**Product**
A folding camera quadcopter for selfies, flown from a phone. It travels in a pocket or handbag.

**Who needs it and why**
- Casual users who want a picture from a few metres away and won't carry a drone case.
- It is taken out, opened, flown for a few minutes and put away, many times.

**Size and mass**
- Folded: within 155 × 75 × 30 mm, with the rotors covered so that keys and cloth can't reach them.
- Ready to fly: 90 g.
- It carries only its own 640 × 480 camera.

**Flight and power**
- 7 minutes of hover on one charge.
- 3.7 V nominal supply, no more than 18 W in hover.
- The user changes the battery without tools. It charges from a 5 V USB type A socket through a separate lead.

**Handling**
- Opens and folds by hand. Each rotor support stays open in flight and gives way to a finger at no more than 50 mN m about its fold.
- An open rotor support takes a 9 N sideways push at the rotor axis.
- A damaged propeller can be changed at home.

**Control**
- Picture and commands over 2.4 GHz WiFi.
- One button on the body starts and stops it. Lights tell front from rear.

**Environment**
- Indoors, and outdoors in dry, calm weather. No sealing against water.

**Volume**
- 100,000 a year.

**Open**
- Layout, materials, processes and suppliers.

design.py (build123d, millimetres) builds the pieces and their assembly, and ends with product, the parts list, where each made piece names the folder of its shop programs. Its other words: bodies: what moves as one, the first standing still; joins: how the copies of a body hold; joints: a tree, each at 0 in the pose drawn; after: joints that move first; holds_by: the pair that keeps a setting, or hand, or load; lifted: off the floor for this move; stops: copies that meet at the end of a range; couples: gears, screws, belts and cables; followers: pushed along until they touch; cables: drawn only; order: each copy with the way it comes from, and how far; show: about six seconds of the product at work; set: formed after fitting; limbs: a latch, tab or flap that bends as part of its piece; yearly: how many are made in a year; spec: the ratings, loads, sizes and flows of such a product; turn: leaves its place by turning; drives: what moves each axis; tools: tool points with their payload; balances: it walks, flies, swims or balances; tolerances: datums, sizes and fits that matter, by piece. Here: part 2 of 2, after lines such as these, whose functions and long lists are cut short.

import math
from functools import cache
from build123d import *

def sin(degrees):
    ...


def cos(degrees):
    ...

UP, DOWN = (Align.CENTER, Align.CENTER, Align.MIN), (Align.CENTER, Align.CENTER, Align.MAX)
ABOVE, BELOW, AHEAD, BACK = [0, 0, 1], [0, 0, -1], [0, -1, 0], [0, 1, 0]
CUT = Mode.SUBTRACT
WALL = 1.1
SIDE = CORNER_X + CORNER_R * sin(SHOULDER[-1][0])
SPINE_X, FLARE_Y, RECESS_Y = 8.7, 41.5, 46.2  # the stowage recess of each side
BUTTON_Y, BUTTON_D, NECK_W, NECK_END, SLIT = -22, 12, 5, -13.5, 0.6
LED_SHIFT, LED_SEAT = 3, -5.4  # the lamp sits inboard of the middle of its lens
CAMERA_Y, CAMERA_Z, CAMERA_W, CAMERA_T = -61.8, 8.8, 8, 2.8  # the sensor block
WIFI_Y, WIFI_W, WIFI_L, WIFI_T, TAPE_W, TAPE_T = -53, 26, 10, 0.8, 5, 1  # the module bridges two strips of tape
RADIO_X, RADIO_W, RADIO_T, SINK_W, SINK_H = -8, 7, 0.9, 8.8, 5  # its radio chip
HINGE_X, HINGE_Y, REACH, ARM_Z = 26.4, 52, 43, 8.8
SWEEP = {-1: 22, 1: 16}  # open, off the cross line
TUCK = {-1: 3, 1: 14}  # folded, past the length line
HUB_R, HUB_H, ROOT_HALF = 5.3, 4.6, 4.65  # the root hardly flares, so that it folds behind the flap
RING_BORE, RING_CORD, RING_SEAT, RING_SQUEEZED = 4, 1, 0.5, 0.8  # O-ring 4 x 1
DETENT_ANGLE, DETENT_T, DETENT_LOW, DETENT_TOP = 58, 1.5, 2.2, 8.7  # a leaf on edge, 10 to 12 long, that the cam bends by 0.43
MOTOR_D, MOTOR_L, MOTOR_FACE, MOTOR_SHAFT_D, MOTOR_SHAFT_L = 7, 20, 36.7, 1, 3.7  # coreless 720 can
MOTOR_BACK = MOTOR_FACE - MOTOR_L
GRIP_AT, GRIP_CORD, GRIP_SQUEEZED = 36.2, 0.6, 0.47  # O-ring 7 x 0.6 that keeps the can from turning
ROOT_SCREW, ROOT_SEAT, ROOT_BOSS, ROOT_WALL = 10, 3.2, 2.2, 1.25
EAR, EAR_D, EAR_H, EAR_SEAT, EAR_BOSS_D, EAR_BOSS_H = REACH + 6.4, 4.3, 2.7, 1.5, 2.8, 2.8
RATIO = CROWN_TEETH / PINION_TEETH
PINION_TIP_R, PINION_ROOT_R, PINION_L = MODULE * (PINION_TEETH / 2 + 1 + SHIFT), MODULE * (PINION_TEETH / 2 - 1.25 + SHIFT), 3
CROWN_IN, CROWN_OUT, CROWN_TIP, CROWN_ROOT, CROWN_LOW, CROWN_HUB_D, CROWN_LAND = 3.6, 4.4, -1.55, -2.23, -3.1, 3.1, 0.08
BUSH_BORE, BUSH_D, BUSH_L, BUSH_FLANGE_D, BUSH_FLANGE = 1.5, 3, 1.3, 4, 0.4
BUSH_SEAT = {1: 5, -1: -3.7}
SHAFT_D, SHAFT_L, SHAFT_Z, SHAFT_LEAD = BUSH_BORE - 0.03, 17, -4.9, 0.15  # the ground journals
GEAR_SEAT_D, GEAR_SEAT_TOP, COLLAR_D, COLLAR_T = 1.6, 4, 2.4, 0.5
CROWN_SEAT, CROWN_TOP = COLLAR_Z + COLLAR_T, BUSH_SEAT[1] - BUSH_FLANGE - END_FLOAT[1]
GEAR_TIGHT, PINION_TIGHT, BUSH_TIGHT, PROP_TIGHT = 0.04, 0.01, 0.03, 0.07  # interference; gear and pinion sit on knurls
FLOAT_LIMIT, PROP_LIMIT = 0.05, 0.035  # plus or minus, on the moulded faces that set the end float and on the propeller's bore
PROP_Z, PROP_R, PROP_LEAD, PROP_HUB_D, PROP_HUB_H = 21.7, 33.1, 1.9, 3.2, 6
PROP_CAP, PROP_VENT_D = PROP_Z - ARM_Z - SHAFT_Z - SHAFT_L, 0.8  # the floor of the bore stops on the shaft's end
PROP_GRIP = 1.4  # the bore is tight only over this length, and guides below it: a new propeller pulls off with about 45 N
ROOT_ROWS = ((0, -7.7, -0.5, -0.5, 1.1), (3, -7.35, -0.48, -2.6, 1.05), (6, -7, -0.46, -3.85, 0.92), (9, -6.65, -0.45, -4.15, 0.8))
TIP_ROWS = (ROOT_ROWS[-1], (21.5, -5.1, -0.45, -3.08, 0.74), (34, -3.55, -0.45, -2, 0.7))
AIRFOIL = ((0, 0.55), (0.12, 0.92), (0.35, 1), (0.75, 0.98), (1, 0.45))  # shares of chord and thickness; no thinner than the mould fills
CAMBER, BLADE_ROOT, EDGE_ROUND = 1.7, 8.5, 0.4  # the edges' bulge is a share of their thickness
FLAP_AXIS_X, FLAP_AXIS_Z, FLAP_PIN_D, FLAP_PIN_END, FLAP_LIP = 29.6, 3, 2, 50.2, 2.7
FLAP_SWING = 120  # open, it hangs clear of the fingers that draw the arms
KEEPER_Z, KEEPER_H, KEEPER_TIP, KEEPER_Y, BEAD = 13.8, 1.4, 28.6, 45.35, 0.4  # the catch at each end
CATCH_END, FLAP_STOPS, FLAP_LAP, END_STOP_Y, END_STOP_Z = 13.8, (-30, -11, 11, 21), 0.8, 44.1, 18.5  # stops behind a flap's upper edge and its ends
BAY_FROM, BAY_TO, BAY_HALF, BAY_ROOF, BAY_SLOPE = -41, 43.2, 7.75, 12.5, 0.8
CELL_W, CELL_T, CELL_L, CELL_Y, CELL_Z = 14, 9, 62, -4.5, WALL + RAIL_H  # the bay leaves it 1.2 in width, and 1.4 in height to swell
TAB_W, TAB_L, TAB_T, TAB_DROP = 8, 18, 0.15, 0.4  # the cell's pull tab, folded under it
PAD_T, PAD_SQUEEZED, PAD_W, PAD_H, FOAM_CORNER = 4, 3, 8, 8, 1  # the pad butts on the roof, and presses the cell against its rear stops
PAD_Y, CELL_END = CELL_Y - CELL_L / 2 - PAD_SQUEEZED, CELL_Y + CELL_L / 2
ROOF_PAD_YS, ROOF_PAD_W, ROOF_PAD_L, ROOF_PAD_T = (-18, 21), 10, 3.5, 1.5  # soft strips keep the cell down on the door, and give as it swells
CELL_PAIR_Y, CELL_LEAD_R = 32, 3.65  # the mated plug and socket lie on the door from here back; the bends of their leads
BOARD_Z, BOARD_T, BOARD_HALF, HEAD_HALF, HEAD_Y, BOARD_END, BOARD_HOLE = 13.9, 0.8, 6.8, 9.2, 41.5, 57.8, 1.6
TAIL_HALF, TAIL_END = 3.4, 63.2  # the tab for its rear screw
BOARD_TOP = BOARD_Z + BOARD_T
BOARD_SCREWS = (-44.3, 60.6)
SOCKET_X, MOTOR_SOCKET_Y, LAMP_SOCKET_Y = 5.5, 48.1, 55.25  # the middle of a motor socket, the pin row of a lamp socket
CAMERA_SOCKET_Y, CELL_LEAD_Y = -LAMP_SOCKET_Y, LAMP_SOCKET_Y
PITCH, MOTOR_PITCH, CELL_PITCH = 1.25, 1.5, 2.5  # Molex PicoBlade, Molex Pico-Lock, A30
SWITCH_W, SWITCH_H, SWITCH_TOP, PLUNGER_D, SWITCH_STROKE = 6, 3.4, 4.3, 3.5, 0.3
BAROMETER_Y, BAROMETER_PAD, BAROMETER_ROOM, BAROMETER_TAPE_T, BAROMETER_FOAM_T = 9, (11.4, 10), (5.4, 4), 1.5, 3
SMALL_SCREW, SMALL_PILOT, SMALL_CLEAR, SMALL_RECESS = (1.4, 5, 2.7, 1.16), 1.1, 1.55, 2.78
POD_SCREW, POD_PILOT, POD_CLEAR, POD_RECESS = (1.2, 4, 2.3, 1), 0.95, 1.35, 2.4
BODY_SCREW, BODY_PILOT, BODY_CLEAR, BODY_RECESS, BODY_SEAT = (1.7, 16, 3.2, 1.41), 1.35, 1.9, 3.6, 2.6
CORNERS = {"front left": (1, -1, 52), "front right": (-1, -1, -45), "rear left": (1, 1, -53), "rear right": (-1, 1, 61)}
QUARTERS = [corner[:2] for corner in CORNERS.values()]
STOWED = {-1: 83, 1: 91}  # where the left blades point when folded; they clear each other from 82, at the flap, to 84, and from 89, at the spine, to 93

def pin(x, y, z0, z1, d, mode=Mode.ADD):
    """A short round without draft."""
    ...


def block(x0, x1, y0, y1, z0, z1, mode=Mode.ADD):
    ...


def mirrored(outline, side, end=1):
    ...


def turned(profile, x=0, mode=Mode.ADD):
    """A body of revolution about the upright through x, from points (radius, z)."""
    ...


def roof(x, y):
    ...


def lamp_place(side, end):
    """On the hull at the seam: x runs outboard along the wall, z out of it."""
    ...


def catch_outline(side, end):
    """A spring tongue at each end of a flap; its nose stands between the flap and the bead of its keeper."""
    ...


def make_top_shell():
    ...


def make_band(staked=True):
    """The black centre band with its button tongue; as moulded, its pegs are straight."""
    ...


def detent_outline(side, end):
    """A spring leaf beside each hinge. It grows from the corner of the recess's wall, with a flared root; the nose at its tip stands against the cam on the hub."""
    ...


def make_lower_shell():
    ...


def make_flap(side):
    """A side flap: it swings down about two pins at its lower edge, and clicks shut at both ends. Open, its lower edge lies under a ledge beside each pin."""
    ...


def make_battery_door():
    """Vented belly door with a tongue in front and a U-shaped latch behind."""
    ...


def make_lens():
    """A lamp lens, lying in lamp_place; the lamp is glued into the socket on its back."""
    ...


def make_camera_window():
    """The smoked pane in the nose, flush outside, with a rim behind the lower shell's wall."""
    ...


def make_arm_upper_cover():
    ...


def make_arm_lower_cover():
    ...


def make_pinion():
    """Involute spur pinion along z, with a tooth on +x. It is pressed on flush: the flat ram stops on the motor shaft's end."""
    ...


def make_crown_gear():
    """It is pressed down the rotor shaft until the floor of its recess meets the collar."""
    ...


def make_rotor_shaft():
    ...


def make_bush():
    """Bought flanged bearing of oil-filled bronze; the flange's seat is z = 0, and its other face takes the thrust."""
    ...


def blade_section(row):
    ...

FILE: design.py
def make_propeller(hand):
    """Two blades; hand 1 lifts when it turns anticlockwise from above. The hub's top is z = 0."""
    hub, bore, guide, vent = PROP_HUB_D / 2, (SHAFT_D - PROP_TIGHT) / 2, BUSH_BORE / 2, PROP_VENT_D / 2
    with BuildPart() as blade:
        for rows in (ROOT_ROWS, TIP_ROWS):
            loft([blade_section(row) for row in rows])
        with BuildSketch() as plan:
            neck = -PROP_LEAD - EDGE_ROUND * ROOT_ROWS[0][4] * AIRFOIL[0][1]
            Polygon((0, 3), (0, neck), (1.6, neck), (BLADE_ROOT, -8), (PROP_R - 3, -5.4), (PROP_R, -3.6), (PROP_R, 1.2), (PROP_R - 1.8, 3), align=None)
            fillet(plan.vertices().filter_by(lambda v: v.X == PROP_R or 0 < v.X < 2), 1.5)
        extrude(amount=8, both=True, mode=Mode.INTERSECT)
    with BuildPart() as propeller:
        turned([(0, -0.6), (hub + 0.3, -0.6), (hub + 0.3, -1), (hub, -1.8), (hub - 0.06, -PROP_HUB_H), (0, -PROP_HUB_H)])
        with PolarLocations(0, 2):
            add(blade.part)
        turned([(0, 1), (vent, 1), (vent, -PROP_CAP), (bore, -PROP_CAP), (bore, -PROP_CAP - PROP_GRIP), (guide, -PROP_CAP - PROP_GRIP - 0.3),
                (guide, 0.3 - PROP_HUB_H), (guide + 0.15, -PROP_HUB_H), (0, -PROP_HUB_H)], mode=CUT)
    return propeller.part if hand > 0 else mirror(propeller.part, Plane.XZ)


# ---------------------------------------------------------------- board and pads

def board_outline():
    half = [(BOARD_HALF, HEAD_Y), (HEAD_HALF, HEAD_Y + HEAD_HALF - BOARD_HALF), (HEAD_HALF, BOARD_END - 0.6), (HEAD_HALF - 0.6, BOARD_END)]
    side = mirrored(half, 1, -1)[::-1] + half + [(TAIL_HALF + 1, BOARD_END), (TAIL_HALF, BOARD_END + 1), (TAIL_HALF, TAIL_END - 1), (TAIL_HALF - 1, TAIL_END)]
    return side + mirrored(side, -1)[::-1]


def make_flight_board():
    with BuildPart() as board:
        with BuildSketch():
            Polygon(*board_outline(), align=None)
            with Locations(*[(0, y) for y in BOARD_SCREWS]):
                Circle(BOARD_HOLE / 2, mode=CUT)
        extrude(amount=BOARD_T)
    return board.part


def foam(width, length, thick, hole=None):
    with BuildPart() as pad:
        with BuildSketch():
            RectangleRounded(width, length, FOAM_CORNER)
            if hole:
                RectangleRounded(*hole, FOAM_CORNER, mode=CUT)
        extrude(amount=thick)
    return pad.part


def make_cell_pad():
    return foam(PAD_W, PAD_H, PAD_T)


def make_roof_pad():
    return foam(ROOF_PAD_W, ROOF_PAD_L, ROOF_PAD_T)


def make_barometer_tape():
    """A double-sided frame round the sensor, taller than it."""
    return foam(*BAROMETER_PAD, BAROMETER_TAPE_T, BAROMETER_ROOM)


def make_barometer_foam():
    """Open cells and no adhesive: the sensor breathes through it."""
    return foam(*BAROMETER_PAD, BAROMETER_FOAM_T)


def make_wifi_tape():
    return foam(TAPE_W, WIFI_L - 1, TAPE_T)


# ---------------------------------------------------------------- bought pieces

def make_motor():
    """The can with its end cap; the shaft leaves the face at z = 0."""
    r = MOTOR_D / 2
    with BuildPart() as can:
        turned([(0, -MOTOR_L), (r - 0.3, -MOTOR_L), (r - 0.3, 0.5 - MOTOR_L), (r, 0.5 - MOTOR_L), (r, -0.3), (r - 0.3, 0), (MOTOR_SHAFT_D / 2 + 0.02, 0),
                (MOTOR_SHAFT_D / 2 + 0.02, 2 - MOTOR_L), (0, 2 - MOTOR_L)])
    return can.part


def make_motor_shaft():
    with BuildPart() as shaft:
        pin(0, 0, 2.05 - MOTOR_L, MOTOR_SHAFT_L, MOTOR_SHAFT_D)
    return shaft.part


def make_screw(d, length, head_d, head_h):
    with BuildPart() as screw:
        turned([(0, -length), (0.15, -length), (d / 2, 0.8 * d - length), (d / 2, 0), (head_d / 2, 0), (head_d / 2, 0.58 * head_h), (0.35 * head_d, head_h), (0, head_h)])
        with Locations((0, 0, head_h)), PolarLocations(0, 2, angular_range=180):
            Box(0.55 * head_d, 0.13 * head_d, 0.5 * head_h, align=DOWN, mode=CUT)
    return screw.part


def make_o_ring(bore, cord):
    with BuildPart() as ring:
        Torus((bore + cord) / 2, cord / 2)
    return ring.part


def make_led():
    with BuildPart() as led:
        pin(0, 0, 0, 1, 3.8)
        pin(0, 0, 1, 3.66, 3)
        with Locations((0, 0, 3.66)):
            Sphere(1.5)
        for y in (-1.25, 1.25):
            block(-0.25, 0.25, y - 0.25, y + 0.25, -4, 0)
    return led.part


def make_cell():
    with BuildPart() as cell:
        Box(CELL_W, CELL_L, CELL_T, align=UP)
        fillet(cell.edges().filter_by(Axis.Y), 1.2)
        block(-TAB_W / 2, TAB_W / 2, CELL_L / 2 - TAB_T, CELL_L / 2, -TAB_DROP, 0)
        block(-TAB_W / 2, TAB_W / 2, CELL_L / 2 - TAB_L, CELL_L / 2, -TAB_DROP, TAB_T - TAB_DROP)
    return cell.part


def make_camera():
    """Sensor block and lens barrel; it looks along -y."""
    with BuildPart() as camera:
        Box(CAMERA_W, CAMERA_T, CAMERA_W)
        with Locations(Plane.XZ.offset(CAMERA_T / 2)):
            Cylinder(3.1, 3.6, align=UP)
            with Locations((0, 0, 3.6)):
                Cone(0.6, 1.8, 0.7, align=DOWN, mode=CUT)
    return camera.part


def make_wifi_board():
    with BuildPart() as board:
        Box(WIFI_W, WIFI_L, WIFI_T, align=UP)
        block(RADIO_X - RADIO_W / 2, RADIO_X + RADIO_W / 2, -RADIO_W / 2, RADIO_W / 2, WIFI_T, WIFI_T + RADIO_T)  # radio and video chip
        block(5, 10, -1, 3, WIFI_T, 2.3)  # flash memory
        block(-3.2, 3.2, -3.5, -0.5, WIFI_T, 2)  # ribbon socket
    return board.part


def make_heat_sink():
    with BuildPart() as sink:
        Box(SINK_W, SINK_W, SINK_H, align=UP)
        with Locations((0, 0, 1)), GridLocations(2.05, 1, 4, 1):
            Box(1.45, SINK_W, SINK_H, align=UP, mode=CUT)
    return sink.part


def make_switch():
    with BuildPart() as case:
        Box(SWITCH_W, SWITCH_W, SWITCH_H, align=UP)
        pin(0, 0, SWITCH_H - 1 - SWITCH_STROKE, SWITCH_H, PLUNGER_D + 0.1, CUT)
        for x, y in QUARTERS:
            block(x * SWITCH_W / 2, x * 4.5, y * 1.9, y * 2.6, 0, 0.3)
    return case.part


def make_switch_plunger():
    with BuildPart() as plunger:
        pin(0, 0, SWITCH_H - 1, SWITCH_TOP, PLUNGER_D)
    return plunger.part


# Plugs and sockets: width, thickness, the socket's depth, and how far the plug stands out of it
MOTOR_PLUG, LAMP_PLUG, CAMERA_PLUG, CELL_PLUG = (6.75, 2, 6.1, 1), (4.25, 3.4, 5.5, 1.3), (6.75, 3.2, 4.2, 1.5), (6, 3.8, 6, 6)
MOTOR_SOCKET_X, LAMP_SOCKET_X = SOCKET_X - 2.8, SOCKET_X - 1.05  # the backs of the side-entry sockets


def make_socket(width, thick, deep, _):
    """A shrouded header whose mouth opens along +z, with a keyway."""
    with BuildPart() as socket:
        Box(width, thick, deep, align=UP)
        block(0.45 - width / 2, width / 2 - 0.45, 0.45 - thick / 2, thick / 2 - 0.45, deep - 3, deep, CUT)
        block(-0.55, 0.55, 0, thick, deep - 3, deep, CUT)
    return socket.part


def make_plug(width, thick, deep, out):
    with BuildPart() as plug:
        block(0.44 - width / 2, width / 2 - 0.44, 0.44 - thick / 2, thick / 2 - 0.44, deep - 2.9, deep)
        block(-0.5, 0.5, 0, thick / 2, deep - 2.5, deep)
        block(-width / 2, width / 2, 0.2 - thick / 2, thick / 2, deep, deep + out)
    return plug.part


# ---------------------------------------------------------------- places

def heading(side, end):
    return math.degrees(math.atan2(end * sin(SWEEP[end]), side * cos(SWEEP[end])))


def travel(end):
    return SWEEP[end] + 90 + TUCK[end]


def stow_turn(side, end, points):
    """How far a rotor turns on until its blades lie right for folding."""
    wanted = STOWED[end] if side > 0 else 180 - STOWED[end]
    return round((side * end * (wanted - points) + travel(end)) % 180, 1)


def side_socket(side, x, y, thick):
    return Plane((side * x, y, BOARD_TOP + thick / 2), x_dir=(0, side, 0), z_dir=(side, 0, 0)).location


ARMS = [Location((side * HINGE_X, end * HINGE_Y, ARM_Z), (0, 0, heading(side, end))) for side, end in QUARTERS]
ROTORS = [arm * Pos(REACH, 0, 0) for arm in ARMS]
MOTORS = [arm * Pos(MOTOR_FACE, 0, 0) * Rot(0, 90, 0) for arm in ARMS]
PROPELLERS = [Location((rotor.position.X, rotor.position.Y, PROP_Z), (0, 0, corner[2])) for rotor, corner in zip(ROTORS, CORNERS.values())]
LENSES = [lamp_place(*quarter).location for quarter in QUARTERS]
LEDS = [lens * Pos(-LED_SHIFT, 0, LED_SEAT - 1) for lens in LENSES]
MOTOR_SOCKETS = [side_socket(side, MOTOR_SOCKET_X, end * MOTOR_SOCKET_Y, MOTOR_PLUG[1]) for side, end in QUARTERS]
LAMP_SOCKETS = [side_socket(side, LAMP_SOCKET_X, end * LAMP_SOCKET_Y, LAMP_PLUG[1]) for side, end in QUARTERS]
CAMERA_SOCKET = Location((0, CAMERA_SOCKET_Y, BOARD_TOP))
CELL_PAIR_Z = WALL + CELL_PLUG[1] / 2
CELL_SOCKET = Location((0, CELL_PAIR_Y, CELL_PAIR_Z), (-90, 0, 0))
WIFI_Z = WALL + TAPE_T


# ---------------------------------------------------------------- wiring

def spot(place, *point):
    return [round(v, 2) for v in (place * Pos(*point)).position]


def pointing(place, *way):
    return [round(v, 3) for v in ((place * Pos(*way)).position - place.position).normalized()]


def stop_at(body, place, point, way):
    return [body, spot(place, *point), pointing(place, *way)]


def on_frame(rows):
    return [["frame", [round(v, 2) for v in point], way] for point, way in rows]


def motor_lead(k, lane, colour):
    """From the end cap, past the screw boss and round the hub's sleeve, out of the notch, and in a slack loop to the plug."""
    (name, (side, end, _)), arm = list(CORNERS.items())[k], ARMS[k]
    inside = [((MOTOR_BACK, 1.5 * lane, -0.5), (-1, 0, 0)), ((ROOT_SCREW, 2.6 * lane, -0.8), (-1, 0, 0)), ((4.4, 2.3 * lane, -1.2), (-1, 0.2 * lane, 0)),
              ((0, 3.65 * lane, -1.4), (-1, 0, 0)), ((-2.65, 2.5 * lane, -1.1), (-0.68, -0.7 * lane, 0.25)), ((-3.65, 0.45 * lane, 1.9), (0, 0, 1)), ((-3.7, 0.45 * lane, HUB_H), (0, 0, 1))]
    y, z = end * MOTOR_SOCKET_Y + lane * side * MOTOR_PITCH / 2, BOARD_TOP + MOTOR_PLUG[1] / 2
    loop = [([side * 20, y + end * 2.4, 21.4], [-side, 0, 0]), ([side * 16.6, y + end * 1.6, 17.6], [-side * 0.4, 0, -0.9]),
            ([side * 13.2, y + end * 0.7, z], [-side, -end * 0.3, 0]), ([side * (MOTOR_SOCKET_X + sum(MOTOR_PLUG[2:])), y, z], [-side, 0, 0])]
    return {"d": 0.7, "finish": f"{colour} plastic", "through": [stop_at(f"{name} arm", arm, *row) for row in inside] + on_frame(loop)}


def lamp_lead(k, lane, colour):
    """In a loop that lets the plug be drawn."""
    side, end = QUARTERS[k]
    start = stop_at("frame", LEDS[k], (0, 1.25 * lane * side * end, -4), (0, 0, -1))
    y = start[1][1]
    plug = [side * (LAMP_SOCKET_X + sum(LAMP_PLUG[2:])), end * (LAMP_SOCKET_Y - lane * PITCH / 2), BOARD_TOP + LAMP_PLUG[1] / 2]
    loop = [([side * 17.4, y - end * (2.4 + 0.6 * lane), 17.8], ABOVE), ([side * 15.4, plug[1] - end * 0.8, 20.4], [-side, end * 0.5, 0]), ([side * 13.3, plug[1], 18.3], BELOW), (plug, [-side, 0, 0])]
    return {"d": 0.45, "finish": f"{colour} plastic", "through": [start, *on_frame(loop)]}


def cell_lead(lane, colour):
    """29 long, from the cell along the bay's roof and back into its plug."""
    x, back, r = lane * CELL_PITCH / 2, CELL_PAIR_Y + sum(CELL_PLUG[2:]), CELL_LEAD_R
    way = [((2.7 * x, CELL_END, CELL_PAIR_Z + 2 * r), BACK), ((2.7 * x, back, CELL_PAIR_Z + 2 * r), BACK), ((1.85 * x, back + r, CELL_PAIR_Z + r), [-0.3 * lane, 0, -1]), ((x, back, CELL_PAIR_Z), AHEAD)]
    return {"d": 1.2, "finish": f"{colour} silicone", "through": on_frame(way)}


def board_lead(lane, colour):
    """37 long, from the flight board to the battery socket: with the door off, the mated pair hangs 20 clear of the belly, where fingers take both halves."""
    x, r = lane * CELL_PITCH / 2, CELL_LEAD_R
    way = [((CELL_LEAD_Y, BOARD_Z), BELOW), ((CELL_LEAD_Y - r, CELL_PAIR_Z + 2 * r), AHEAD), ((CELL_PAIR_Y, CELL_PAIR_Z + 2 * r), AHEAD), ((CELL_PAIR_Y - r, CELL_PAIR_Z + r), BELOW),
           ((CELL_PAIR_Y, CELL_PAIR_Z), BACK)]
    return {"d": 1.2, "finish": f"{colour} silicone", "through": on_frame(((x, *point), heads) for point, heads in way)}


def camera_lead(k, colour):
    """Up from the WiFi board, under the socket's solder tails, round the flight board's front edge, and down into the socket on its top."""
    x, r, top, under = (k - 1.5) * PITCH, 1.9, BOARD_TOP + sum(CAMERA_PLUG[2:]), BOARD_Z - 2.1
    start, front = WIFI_Y + 2.5, CAMERA_SOCKET_Y - 2 * r
    way = [((start, WIFI_Z + WIFI_T), ABOVE), ((start, under - r), ABOVE), ((start - r, under), AHEAD), ((front + r, under), AHEAD), ((front, under + r), ABOVE),
           ((front, top), ABOVE), ((front + r, top + r), BACK), ((CAMERA_SOCKET_Y, top), BELOW)]
    return {"d": 0.6, "finish": f"{colour} plastic", "through": on_frame(((x, *point), heads) for point, heads in way)}


def camera_ribbon():
    """A flat cable, given by its thickness."""
    way = [((CAMERA_Y + CAMERA_T / 2, 11), BACK), ((-56, 11), BACK), ((-53.8, 8.8), BELOW), ((-56.5, 6.6), AHEAD), ((-58.1, 5), BELOW), ((WIFI_Y - 3.5, WIFI_Z + 1.4), BACK)]
    return {"d": 0.3, "finish": "orange plastic", "through": on_frame(((0, *point), heads) for point, heads in way)}


if __name__ == "__main__":
    upper_cover, lower_cover, motor, motor_shaft = make_arm_upper_cover(), make_arm_lower_cover(), make_motor(), make_motor_shaft()
    pinion, crown_gear, rotor_shaft, bush = make_pinion(), make_crown_gear(), make_rotor_shaft(), make_bush()
    anticlockwise, clockwise, lens, led = make_propeller(1), make_propeller(-1), make_lens(), make_led()
    hinge_ring, motor_ring = make_o_ring(RING_BORE, RING_CORD), make_o_ring(MOTOR_D, GRIP_CORD)
    small_screw, pod_screw, body_screw = make_screw(*SMALL_SCREW), make_screw(*POD_SCREW), make_screw(*BODY_SCREW)
    motor_socket, motor_plug, lamp_socket, lamp_plug = make_socket(*MOTOR_PLUG), make_plug(*MOTOR_PLUG), make_socket(*LAMP_PLUG), make_plug(*LAMP_PLUG)
    wifi_tape, roof_pad = make_wifi_tape(), make_roof_pad()
    assembly = Compound(children=[
        Location() * make_lower_shell(),  # Lower shell-1
        Location() * make_top_shell(),  # Top shell-1
        Location() * make_band(),  # Centre band-1
        Location() * make_flap(1),  # Left flap-1
        Location() * make_flap(-1),  # Right flap-1
        Location() * make_battery_door(),  # Battery door-1
        Location() * make_camera_window(),  # Camera window-1
        *[place * lens for place in LENSES[:2]],  # Front lens
        *[place * lens for place in LENSES[2:]],  # Rear lens
        *[place * led for place in LEDS[:2]],  # White LED
        *[place * led for place in LEDS[2:]],  # Red LED
        *[arm * lower_cover for arm in ARMS],  # Arm lower cover
        *[arm * upper_cover for arm in ARMS],  # Arm upper cover
        *[place * motor for place in MOTORS[1:3]],  # CW motor
        *[place * motor_shaft for place in MOTORS[1:3]],  # CW motor shaft
        *[place * motor for place in MOTORS[::3]],  # CCW motor
        *[place * motor_shaft for place in MOTORS[::3]],  # CCW motor shaft
        *[place * Pos(0, 0, GRIP_AT - MOTOR_FACE) * motor_ring for place in MOTORS],  # Motor O-ring
        *[place * Pos(0, 0, MOTOR_SHAFT_L - PINION_L) * pinion for place in MOTORS],  # Pinion
        *[place * crown_gear for place in ROTORS],  # Crown gear
        *[place * Pos(0, 0, SHAFT_Z) * rotor_shaft for place in ROTORS],  # Rotor shaft
        *[place * Location((0, 0, BUSH_SEAT[way]), (90 - 90 * way, 0, 0)) * bush for way in (-1, 1) for place in ROTORS],  # Bush
        *[arm * Pos(ROOT_SCREW, 0, ROOT_SEAT) * small_screw for arm in ARMS],  # Arm screw
        *[arm * Pos(EAR, 0, EAR_SEAT) * pod_screw for arm in ARMS],  # Pod screw
        *[place * clockwise for place in (PROPELLERS[0], PROPELLERS[3])],  # Clockwise propeller
        *[place * anticlockwise for place in PROPELLERS[1:3]],  # Anticlockwise propeller
        *[arm * Pos(0, 0, HUB_H - RING_SEAT + RING_SQUEEZED / 2) * hinge_ring for arm in ARMS],  # Hinge O-ring
        *[Location((side * HINGE_X, end * HINGE_Y, BODY_SEAT), (180, 0, 0)) * body_screw for side, end in QUARTERS],  # Body screw
        Location((0, 0, BOARD_Z)) * make_flight_board(),  # Flight board-1
        *[Location((0, y, BOARD_TOP)) * small_screw for y in BOARD_SCREWS],  # Board screw
        Location((0, BAROMETER_Y, BOARD_TOP)) * make_barometer_tape(),  # Barometer tape-1
        Location((0, BAROMETER_Y, BOARD_TOP + BAROMETER_TAPE_T)) * make_barometer_foam(),  # Barometer foam-1
        Location((0, BUTTON_Y, BOARD_TOP)) * make_switch(),  # Switch-1
        Location((0, BUTTON_Y, BOARD_TOP)) * make_switch_plunger(),  # Switch plunger-1
        *[place * motor_socket for place in MOTOR_SOCKETS],  # Motor socket
        *[place * motor_plug for place in MOTOR_SOCKETS],  # Motor plug
        *[place * lamp_socket for place in LAMP_SOCKETS],  # Lamp socket
        *[place * lamp_plug for place in LAMP_SOCKETS],  # Lamp plug
        CAMERA_SOCKET * make_socket(*CAMERA_PLUG),  # Camera socket-1
        CAMERA_SOCKET * make_plug(*CAMERA_PLUG),  # Camera plug-1
        CELL_SOCKET * make_socket(*CELL_PLUG),  # Battery socket-1
        CELL_SOCKET * make_plug(*CELL_PLUG),  # Battery plug-1
        Location((0, CAMERA_Y, CAMERA_Z)) * make_camera(),  # Camera-1
        *[Location((side * (WIFI_W - TAPE_W) / 2, WIFI_Y, WALL)) * wifi_tape for side in (1, -1)],  # WiFi tape
        Location((0, WIFI_Y, WIFI_Z)) * make_wifi_board(),  # WiFi board-1
        Location((RADIO_X, WIFI_Y, WIFI_Z + WIFI_T + RADIO_T)) * make_heat_sink(),  # Heat sink-1
        Location((0, PAD_Y, BAY_ROOF - PAD_H / 2), (-90, 0, 0)) * make_cell_pad(),  # Cell pad-1
        *[Location((0, y, BAY_ROOF - ROOF_PAD_T)) * roof_pad for y in ROOF_PAD_YS],  # Roof pad
        Location((0, CELL_Y, CELL_Z)) * make_cell(),  # Cell-1
    ])

NAMES = list(CORNERS)
PROPELLER = ["Clockwise propeller-1", "Anticlockwise propeller-1", "Anticlockwise propeller-2", "Clockwise propeller-2"]
LENS = ["Front lens-1", "Front lens-2", "Rear lens-1", "Rear lens-2"]
LED = ["White LED-1", "White LED-2", "Red LED-1", "Red LED-2"]
FLAP = {1: ("left flap", "Left flap-1"), -1: ("right flap", "Right flap-1")}
MOTOR = ["CCW motor-1", "CW motor-1", "CW motor-2", "CCW motor-2"]  # seen from the shaft; the crown gear turns each propeller the other way
MOTOR_SHAFT = [copy.replace("motor", "motor shaft") for copy in MOTOR]
LEADS = {"CW": ("red", "blue"), "CCW": ("white", "black")}  # plus, minus
MOTOR_NAME = {hand: f"coreless brushed motor 720 {hand}, 7 x 20, knurled 1 mm shaft, 3.7 V 2 A, 55000 rpm, {plus} and {minus} leads" for hand, (plus, minus) in LEADS.items()}
SWITCH_NAME = "tactile switch 6 x 6 x 4.3, 1.6 N, 12 V 50 mA"
BLACK = "#1b1b1d plastic"
STOW = [stow_turn(*corner) for corner in CORNERS.values()]
EACH = [(k, k + 1, name, *CORNERS[name][:2]) for k, name in enumerate(NAMES)]  # index, copy number, name, side, end


def put(copies, way, far):
    return {"put": copies if isinstance(copies, list) else [copies], "from": way, "travel": far}


def arm_steps(k, n, name, *_):
    return [
        {"group": f"{name} gear", "steps": [{"put": [f"Rotor shaft-{n}"]}, put(f"Crown gear-{n}", ABOVE, 20)]},
        {"group": f"{name} motor", "steps": [{"put": [MOTOR[k], MOTOR_SHAFT[k]]}, *[put(f"{piece}-{n}", pointing(ARMS[k], 1, 0, 0), 6) for piece in ("Motor O-ring", "Pinion")]]},
        {"group": f"{name} cover", "steps": [{"put": [f"Arm upper cover-{n}"]}, put(f"Bush-{n + 4}", BELOW, 10)]},
        {"group": f"{name} arm", "steps": [{"put": [f"Arm lower cover-{n}"]}, put(f"Bush-{n}", ABOVE, 10), put(f"@{name} gear", ABOVE, 12), put(f"@{name} motor", ABOVE, 20),
                                           put(f"@{name} cover", ABOVE, 16), put([f"Arm screw-{n}", f"Pod screw-{n}"], ABOVE, 10)]},
        {"group": f"{name} lamp", "steps": [{"put": [LENS[k]]}, put(LED[k], pointing(LENSES[k], 0, 0, -1), 8)]}]


def detent_limb(name, side, end):
    leaf = detent_outline(side, end)[:8]
    (xs, ys), root = zip(*leaf), [(a + b) / 2 for a, b in zip(leaf[0], leaf[-1])]
    return {"name": f"{name} detent", "of": "Lower shell-1", "box": [[min(xs) - 0.05, min(ys) - 0.05, DETENT_LOW - 0.1], [max(xs) + 0.05, max(ys) + 0.05, DETENT_TOP + 0.2]],
            "at": [*root, (DETENT_LOW + DETENT_TOP) / 2], "axis": [0, 0, side * end], "range": [0, 2.8]}


def catch_limb(name, side, end):
    (xs, ys), root = zip(*catch_outline(side, end)), roof(SIDE, end * RECESS_Y) - WALL - 0.2
    return {"name": f"{name} catch", "of": "Top shell-1", "box": [[min(xs) - 0.05, min(ys) - 0.05, CATCH_END - 0.1], [max(xs) + 0.05, max(ys) + 0.05, root - 0.5]],
            "at": [side * KEEPER_TIP, end * (KEEPER_Y + BEAD + 0.5), root], "axis": [end, 0, 0], "range": [0, 2.6]}


product = {
    "name": "Folding selfie quadcopter",
    "yearly": 100000,
    "pieces": {
        "Lower shell": {"folder": "lower_shell", "material": "ABS", "finish": "#3c3c40 plastic"},
        "Top shell": {"folder": "top_shell", "material": "ABS", "finish": "#6e6e73 plastic"},
        "Centre band": {"folder": "centre_band", "material": "ABS", "finish": "#2a2a2c plastic", "set": True},
        "Left flap": {"folder": "left_flap", "material": "ABS", "finish": "#242425 plastic"},
        "Right flap": {"folder": "right_flap", "material": "ABS", "finish": "#242425 plastic"},
        "Battery door": {"folder": "battery_door", "material": "ABS", "finish": "#3c3c40 plastic"},
        "Camera window": {"folder": "camera_window", "material": "PC", "finish": "#1e1e20 smoked translucent plastic"},
        "Front lens": {"folder": "lens", "material": "PC", "finish": "#f2f2f2 translucent plastic"},
        "Rear lens": {"folder": "lens", "material": "PC", "finish": "#b01818 translucent plastic"},
        "Arm lower cover": {"folder": "arm_lower_cover", "material": "ABS", "finish": BLACK},
        "Arm upper cover": {"folder": "arm_upper_cover", "material": "ABS", "finish": BLACK},
        "Pinion": {"folder": "pinion", "material": "acetal (POM)", "finish": "white plastic"},
        "Crown gear": {"folder": "crown_gear", "material": "PA6", "finish": "#e8e4d8 plastic"},
        "Rotor shaft": {"folder": "rotor_shaft", "material": "stainless steel 420", "finish": "stainless steel"},
        "Clockwise propeller": {"folder": "clockwise_propeller", "material": "PA6", "finish": "#2c2c2e plastic"},
        "Anticlockwise propeller": {"folder": "anticlockwise_propeller", "material": "PA6", "finish": "#2c2c2e plastic"},
        "Flight board": {"folder": "flight_board", "material": "FR4", "finish": "green"},
        "Cell pad": {"folder": "cell_pad", "material": "foam", "finish": "black foam"},
        "Roof pad": {"folder": "roof_pad", "material": "foam", "finish": "black foam"},
        "Barometer tape": {"folder": "barometer_tape", "material": "foam", "finish": "white foam"},
        "Barometer foam": {"folder": "barometer_foam", "material": "foam", "finish": "grey foam"},
        "WiFi tape": {"folder": "wifi_tape", "material": "foam", "finish": "white foam"},
        **{f"{hand} motor": {"bought": name, "material": "steel", "finish": "nickel", "grams": 3.5} for hand, name in MOTOR_NAME.items()},
        **{f"{hand} motor shaft": {"bought": name, "material": "steel", "finish": "steel", "grams": 0.13} for hand, name in MOTOR_NAME.items()},

        "Bush": {"bought": "oil-impregnated sintered bronze flanged bush 1.5 x 3 x 1.7, flange 4", "material": "sintered bronze", "finish": "bronze", "grams": 0.07},
        "Heat sink": {"bought": "self-adhesive aluminium heat sink 8.8 x 8.8 x 5, 45 K/W", "material": "aluminium", "finish": "black anodised aluminium", "grams": 0.5},
        "White LED": {"bought": "LED 3", "finish": "clear"},
        "Red LED": {"bought": "LED 3", "finish": "red plastic"},
        "Arm screw": {"bought": "TAPPING 1.4x5", "finish": "nickel"},
        "Pod screw": {"bought": "TAPPING 1.2x4", "finish": "blackened steel"},
        "Board screw": {"bought": "TAPPING 1.4x5", "finish": "nickel"},
        "Body screw": {"bought": "TAPPING 1.7x16", "finish": "blackened steel"},
        "Hinge O-ring": {"bought": "ORING 4x1", "material": "rubber NBR", "finish": "black rubber"},
        "Motor O-ring": {"bought": "ORING 7x0.6", "material": "rubber NBR", "finish": "black rubber"},
        "Switch": {"bought": SWITCH_NAME, "material": "PA6", "finish": "steel", "grams": 0.17},
        "Switch plunger": {"bought": SWITCH_NAME, "material": "PA6", "finish": BLACK, "grams": 0.03},
        "Motor socket": {"bought": "Molex Pico-Lock 504050-0291 header, 2 poles, 3 A on 26 AWG", "material": "PA6", "finish": "black plastic", "grams": 0.1},
        "Motor plug": {"bought": "Molex Pico-Lock 504051-0201 plug, 2 poles, keyed, 3 A on 26 AWG", "material": "PA6", "finish": "black plastic", "grams": 0.05},
        "Lamp socket": {"bought": "Molex PicoBlade 53048-0210 header, 2 poles", "material": "PA6", "finish": "red plastic", "grams": 0.08},
        "Lamp plug": {"bought": "Molex PicoBlade 51021-0200 plug, 2 poles, keyed", "material": "PA6", "finish": "red plastic", "grams": 0.04},
        "Camera socket": {"bought": "Molex PicoBlade 53047-0410 header, 4 poles", "material": "PA6", "finish": "white plastic", "grams": 0.1},
        "Camera plug": {"bought": "Molex PicoBlade 51021-0400 plug, 4 poles, keyed", "material": "PA6", "finish": "white plastic", "grams": 0.06},
        "Battery socket": {"bought": "A30 socket on 22 AWG leads, 2 poles, 15 A", "material": "PA6", "finish": "yellow plastic", "grams": 0.45},
        "Battery plug": {"bought": "A30 plug, 2 poles, keyed, 15 A", "material": "PA6", "finish": "yellow plastic", "grams": 0.25},
        "Camera": {"bought": "camera module 640 x 480 with lens, 8 x 8, 2.8 V 0.1 W", "material": "PC", "finish": "black plastic", "grams": 0.5},
        "WiFi board": {"bought": "WiFi video module 2.4 GHz with serial link, 3.7 V 0.9 W", "material": "FR4", "finish": "#17458f plastic", "grams": 1.5},
        "Cell": {"bought": "lithium polymer pouch cell 901462, 3.7 V 600 mAh 25C, with protection circuit, thermistor and pull tab", "material": "aluminium", "finish": "aluminium", "grams": 16.5},
    },
    "tolerances": {
        **{f"{hand} propeller": {"features": [{"at": [0, 0, -PROP_CAP - PROP_GRIP / 2], "d": SHAFT_D - PROP_TIGHT, "size": [-PROP_LIMIT, PROP_LIMIT]}]} for hand in ("Clockwise", "Anticlockwise")},
        **{f"Arm {half} cover": {"features": [{"at": [REACH, BUSH_FLANGE_D / 2 - 0.1, BUSH_SEAT[way]], "place": FLOAT_LIMIT}]} for half, way in (("upper", 1), ("lower", -1))},
        "Crown gear": {"datums": [[CROWN_HUB_D, 0, CROWN_LOW], [0, 0, 0]], "features": [{"at": [COLLAR_D / 2 - 0.1, 0, CROWN_TOP], "place": FLOAT_LIMIT}]},
    },
    "bodies": {
        "frame": ["Lower shell-1"],
        **{f"{name} arm": [f"{piece}-{n}" for piece in ("Arm lower cover", "Arm upper cover", "Motor O-ring", "Bush", "Arm screw", "Pod screw")] + [MOTOR[k], f"Bush-{n + 4}"] for k, n, name, *_ in EACH},
        **{f"{name} rotor": [f"Rotor shaft-{n}", f"Crown gear-{n}", PROPELLER[k]] for k, n, name, *_ in EACH},
        **{f"{name} motor": [MOTOR_SHAFT[k], f"Pinion-{n}"] for k, n, name, *_ in EACH},
        **{name: [copy] for name, copy in FLAP.values()},
        "plunger": ["Switch plunger-1"],
    },
    "joins": [
        ["Centre band-1", "Top shell-1", "stake"], ["Battery door-1", "Lower shell-1", "snap"],
        # The cell's pads, the tapes and the heat sink are self-adhesive
        *[[pad, "Lower shell-1", "glue"] for pad in ("Cell pad-1", "Roof pad-1", "Roof pad-2")],
        ["Barometer tape-1", "Flight board-1", "glue"], ["Barometer foam-1", "Barometer tape-1", "glue"], ["Heat sink-1", "WiFi board-1", "glue"],
        *[[f"WiFi tape-{n}", copy, "glue"] for n in (1, 2) for copy in ("Lower shell-1", "WiFi board-1")],
        *[[f"{part}-1", "Flight board-1", "solder"] for part in ("Switch", "Camera socket")],
        ["Battery socket-1", "Battery door-1", "rests"],
        *[[f"{part} plug-1", f"{part} socket-1", "press"] for part in ("Camera", "Battery")],
        *[join for k, n, *_ in EACH for join in (
            [f"Pinion-{n}", MOTOR_SHAFT[k], "press"], [f"Crown gear-{n}", f"Rotor shaft-{n}", "press"], [PROPELLER[k], f"Rotor shaft-{n}", "press"],
            [f"Bush-{n}", f"Arm lower cover-{n}", "press"], [f"Bush-{n + 4}", f"Arm upper cover-{n}", "press"],
            [LED[k], LENS[k], "glue"],
            [f"Motor socket-{n}", "Flight board-1", "solder"], [f"Lamp socket-{n}", "Flight board-1", "solder"],
            [f"Motor plug-{n}", f"Motor socket-{n}", "press"], [f"Lamp plug-{n}", f"Lamp socket-{n}", "press"])],
    ],
    "joints": [
        *[{"name": name, "type": "hinge", "on": "frame", "moves": name, "at": [side * FLAP_AXIS_X, 0, FLAP_AXIS_Z], "axis": [0, side, 0], "range": [0, FLAP_SWING],
           "lifted": True, "holds_by": [copy, "Top shell-1"]} for side, (name, copy) in FLAP.items()],
        *[joint for k, n, name, side, end in EACH for joint in (
            {"name": f"{name} fold", "type": "hinge", "on": "frame", "moves": f"{name} arm", "at": spot(ARMS[k], 0, 0, 0), "axis": [0, 0, -side * end], "range": [0, travel(end)],
             "after": {FLAP[side][0]: 90, f"{name} rotor": STOW[k]}, "holds_by": [f"Hinge O-ring-{n}", f"Arm upper cover-{n}"]},
            {"name": f"{name} rotor", "type": "hinge", "on": f"{name} arm", "moves": f"{name} rotor", "at": list(ROTORS[k].position), "axis": [0, 0, side * end]},
            {"name": f"{name} motor", "type": "hinge", "on": f"{name} arm", "moves": f"{name} motor", "at": list(MOTORS[k].position),
             "axis": [-end * cos(SWEEP[end]), -side * sin(SWEEP[end]), 0]})],
        {"name": "switch", "type": "slide", "on": "frame", "moves": "plunger", "at": [0, BUTTON_Y, BOARD_TOP + SWITCH_H], "axis": BELOW, "range": [0, SWITCH_STROKE]},
    ],
    "limbs": [
        *[limb(name, side, end) for _, _, name, side, end in EACH for limb in (detent_limb, catch_limb)],
    ],
    "followers": [
        *[{"joint": f"{name} detent", "between": [f"{name} detent", f"Arm lower cover-{n}"], "toward": -1} for _, n, name, *_ in EACH],
        *[{"joint": f"{name} catch", "between": [f"{name} catch", FLAP[side][1]], "toward": -1} for _, _, name, side, _ in EACH],
    ],
    "stops": [
        *[{"joint": f"{name} fold", "at": at, "between": [f"Arm lower cover-{n}", "Lower shell-1"]} for _, n, name, _, end in EACH for at in (0, travel(end))],
        *[{"joint": name, "at": at, "between": [copy, shell]} for name, copy in FLAP.values() for at, shell in ((0, "Top shell-1"), (FLAP_SWING, "Lower shell-1"))],
    ],
    "couples": [{"follows": f"{name} motor", "drive": f"{name} rotor", "ratio": RATIO, "between": [f"Pinion-{n}", f"Crown gear-{n}"]} for _, n, name, *_ in EACH],
    # Each motor gives 1.2 mN m at 2 A and 1.7 mN m at the board's limit of 2.8 A; 24 : 11 at 85 %, with greased teeth, makes 2.2 and 3.1 mN m at the rotor.
    # A rotor lifts 23.9 g at 13700 rpm and 1.4 mN m in hover. With 60 mohm in the cell and 80 in each motor's branch, full throttle gives
    # 141 g in all at 16700 rpm on a full cell, and 121 g at 3.8 V; hover takes 74 and 83 % throttle.
    "drives": [{"joint": f"{name} rotor", "by": [MOTOR[k], MOTOR_SHAFT[k]], "rated": 0.0022, "peak": 0.0031, "speed": 100000, "brake": False} for k, _, name, *_ in EACH],
    "tools": [{"on": "Camera-1", "at": [0, CAMERA_Y - 5, CAMERA_Z], "payload_kg": 0}],
    "balances": True,
    # Rails: VBAT, 3.7 V from the cell through the 15 A plug and J1 on 22 AWG: 4.9 A in hover, 8.2 A at full throttle, 11.5 A with all four motors at their limit.
    #        +3V0, 20 mA from regulator U3, for controller U1, gyro and accelerometer U2 and barometer U4.
    #        VCAM, 3.7 V 0.25 A through switch Q6, for the WiFi board; that feeds the camera through its ribbon.
    # Motors: 1.4 A each in hover and 2 A at full throttle, from 5 A low-side MOSFETs Q1 to Q4 with 3 A freewheel diodes D1 to D4, through 3 A plugs J2 to J5 on 26 AWG pairs.
    #         U1 reads each motor's current on a shunt, R18 to R21, holds it to 2.8 A by the duty, and cuts all four when one stays there for 0.3 s (a blocked rotor).
    #         No brakes or encoders.
    # Lamps: 15 mA each from Q5, through J6 to J9. Pin 1 is plus on every motor and lamp socket. WiFi board: VCAM, ground, TX and RX through J10.
    # Stop: button SW1 wakes and stops U1, which then drops every gate; pull-downs keep the motors off.
    "cables": [
        *[motor_lead(k, lane, colour) for k in range(4) for lane, colour in zip((-1, 1), LEADS[MOTOR[k].split()[0]])],
        *[lamp_lead(k, lane, colour) for k, _, _, side, end in EACH for lane, colour in ((side * end, "red"), (-side * end, "black"))],
        *[lead(lane, colour) for lead in (cell_lead, board_lead) for lane, colour in ((1, "red"), (-1, "black"))],
        *[camera_lead(k, colour) for k, colour in enumerate(("red", "black", "yellow", "white"))],
        camera_ribbon(),
        {"d": 0.6, "finish": "grey plastic", "through": [["frame", [12, WIFI_Y + 4.2, WIFI_Z + 1.1], [0, 0, 1]], ["frame", [16, WIFI_Y - 0.5, 8.6], [0, -1, 0]],
                                                         ["frame", [11.5, -58, 8.6], [-1, 0, 0]], ["frame", [-1, -58, 8.6], [-1, 0, 0]]]},  # quarter-wave antenna
    ],
    "order": [
        *[step for corner in EACH for step in arm_steps(*corner)],
        {"group": "board", "steps": [{"put": ["Flight board-1"]}, put(["Switch-1", "Switch plunger-1"], ABOVE, 8),
                                     put([f"{kind} socket-{n}" for kind in ("Motor", "Lamp") for n in range(1, 5)] + ["Camera socket-1"], ABOVE, 8),
                                     put("Barometer tape-1", ABOVE, 8), put("Barometer foam-1", ABOVE, 8)]},
        {"group": "battery plugs", "steps": [{"put": ["Battery socket-1"]}, put("Battery plug-1", BACK, 5)]},  # mated outside the bay, on their leads
        {"group": "roof", "steps": [{"put": ["Top shell-1"]}, put("Centre band-1", ABOVE, 20)]},
        {"put": ["Lower shell-1"]},
        put("Camera window-1", ABOVE, 15),
        *[put(f"@{name} lamp", ABOVE, 12) for name in NAMES],
        put("Camera-1", ABOVE, 15), put(["WiFi tape-1", "WiFi tape-2"], ABOVE, 18), put("WiFi board-1", ABOVE, 18), put("Heat sink-1", ABOVE, 18),
        put(["Left flap-1", "Right flap-1"], ABOVE, 20),
        *[put(f"@{name} arm", ABOVE, 25) for name in NAMES],
        put([f"Hinge O-ring-{n}" for n in range(1, 5)], ABOVE, 15),
        put("@board", ABOVE, 20), put(["Board screw-1", "Board screw-2"], ABOVE, 15), put("Camera plug-1", ABOVE, 10),
        *[{"put": [f"Motor plug-{n}", f"Lamp plug-{n}"], "path": [[side * 3.3, 0, 0], [0, 0, 15]]} for _, n, _, side, _ in EACH],
        put("@roof", ABOVE, 25),
        put([f"Body screw-{n}" for n in range(1, 5)], BELOW, 22),
        put(["Cell pad-1", "Roof pad-1", "Roof pad-2"], BELOW, 15), put("Cell-1", BELOW, 15), put("@battery plugs", BELOW, 15),
        {"put": ["Battery door-1"], "turn": {"at": [0, BAY_FROM, WALL], "axis": [-1, 0, 0], "angle": 10}, "path": [[0, 1.5, -0.25], [0, 0, -10]]},
        put(PROPELLER, ABOVE, 12),
    ],
    "show": [
        {"light": True, "seconds": 0.4},
        {"move": {f"{name} rotor": 1440 + STOW[k] for k, name in enumerate(NAMES)}, "seconds": 2.2, "steady": True},
        {"move": {name: 90 for name, _ in FLAP.values()}, "seconds": 0.6},
        {"move": {f"{name} fold": travel(1) for name in NAMES[2:]}, "seconds": 1},
        {"move": {f"{name} fold": travel(-1) for name in NAMES[:2]}, "seconds": 1},
        {"move": {name: 0 for name, _ in FLAP.values()}, "seconds": 0.7},
    ],
    "spec": {"grams": 90, "volts": 3.7, "watts": 18, "run_hours": 0.12, "loads": [
        *[{"joint": f"{name} fold", "newton_metres": 0.05} for name in NAMES],
        {"on": "Lamp socket-2", "newtons": 20, "way": [1, 0, 0]},  # the most that a two-pole PicoBlade plug takes to mate
        {"on": "Arm lower cover-2", "newtons": 9, "way": pointing(ARMS[1], 0, 1, 0), "at": spot(ARMS[1], REACH, 0, 0)},  # a finger pushes an open arm against its stop
    ]},
}
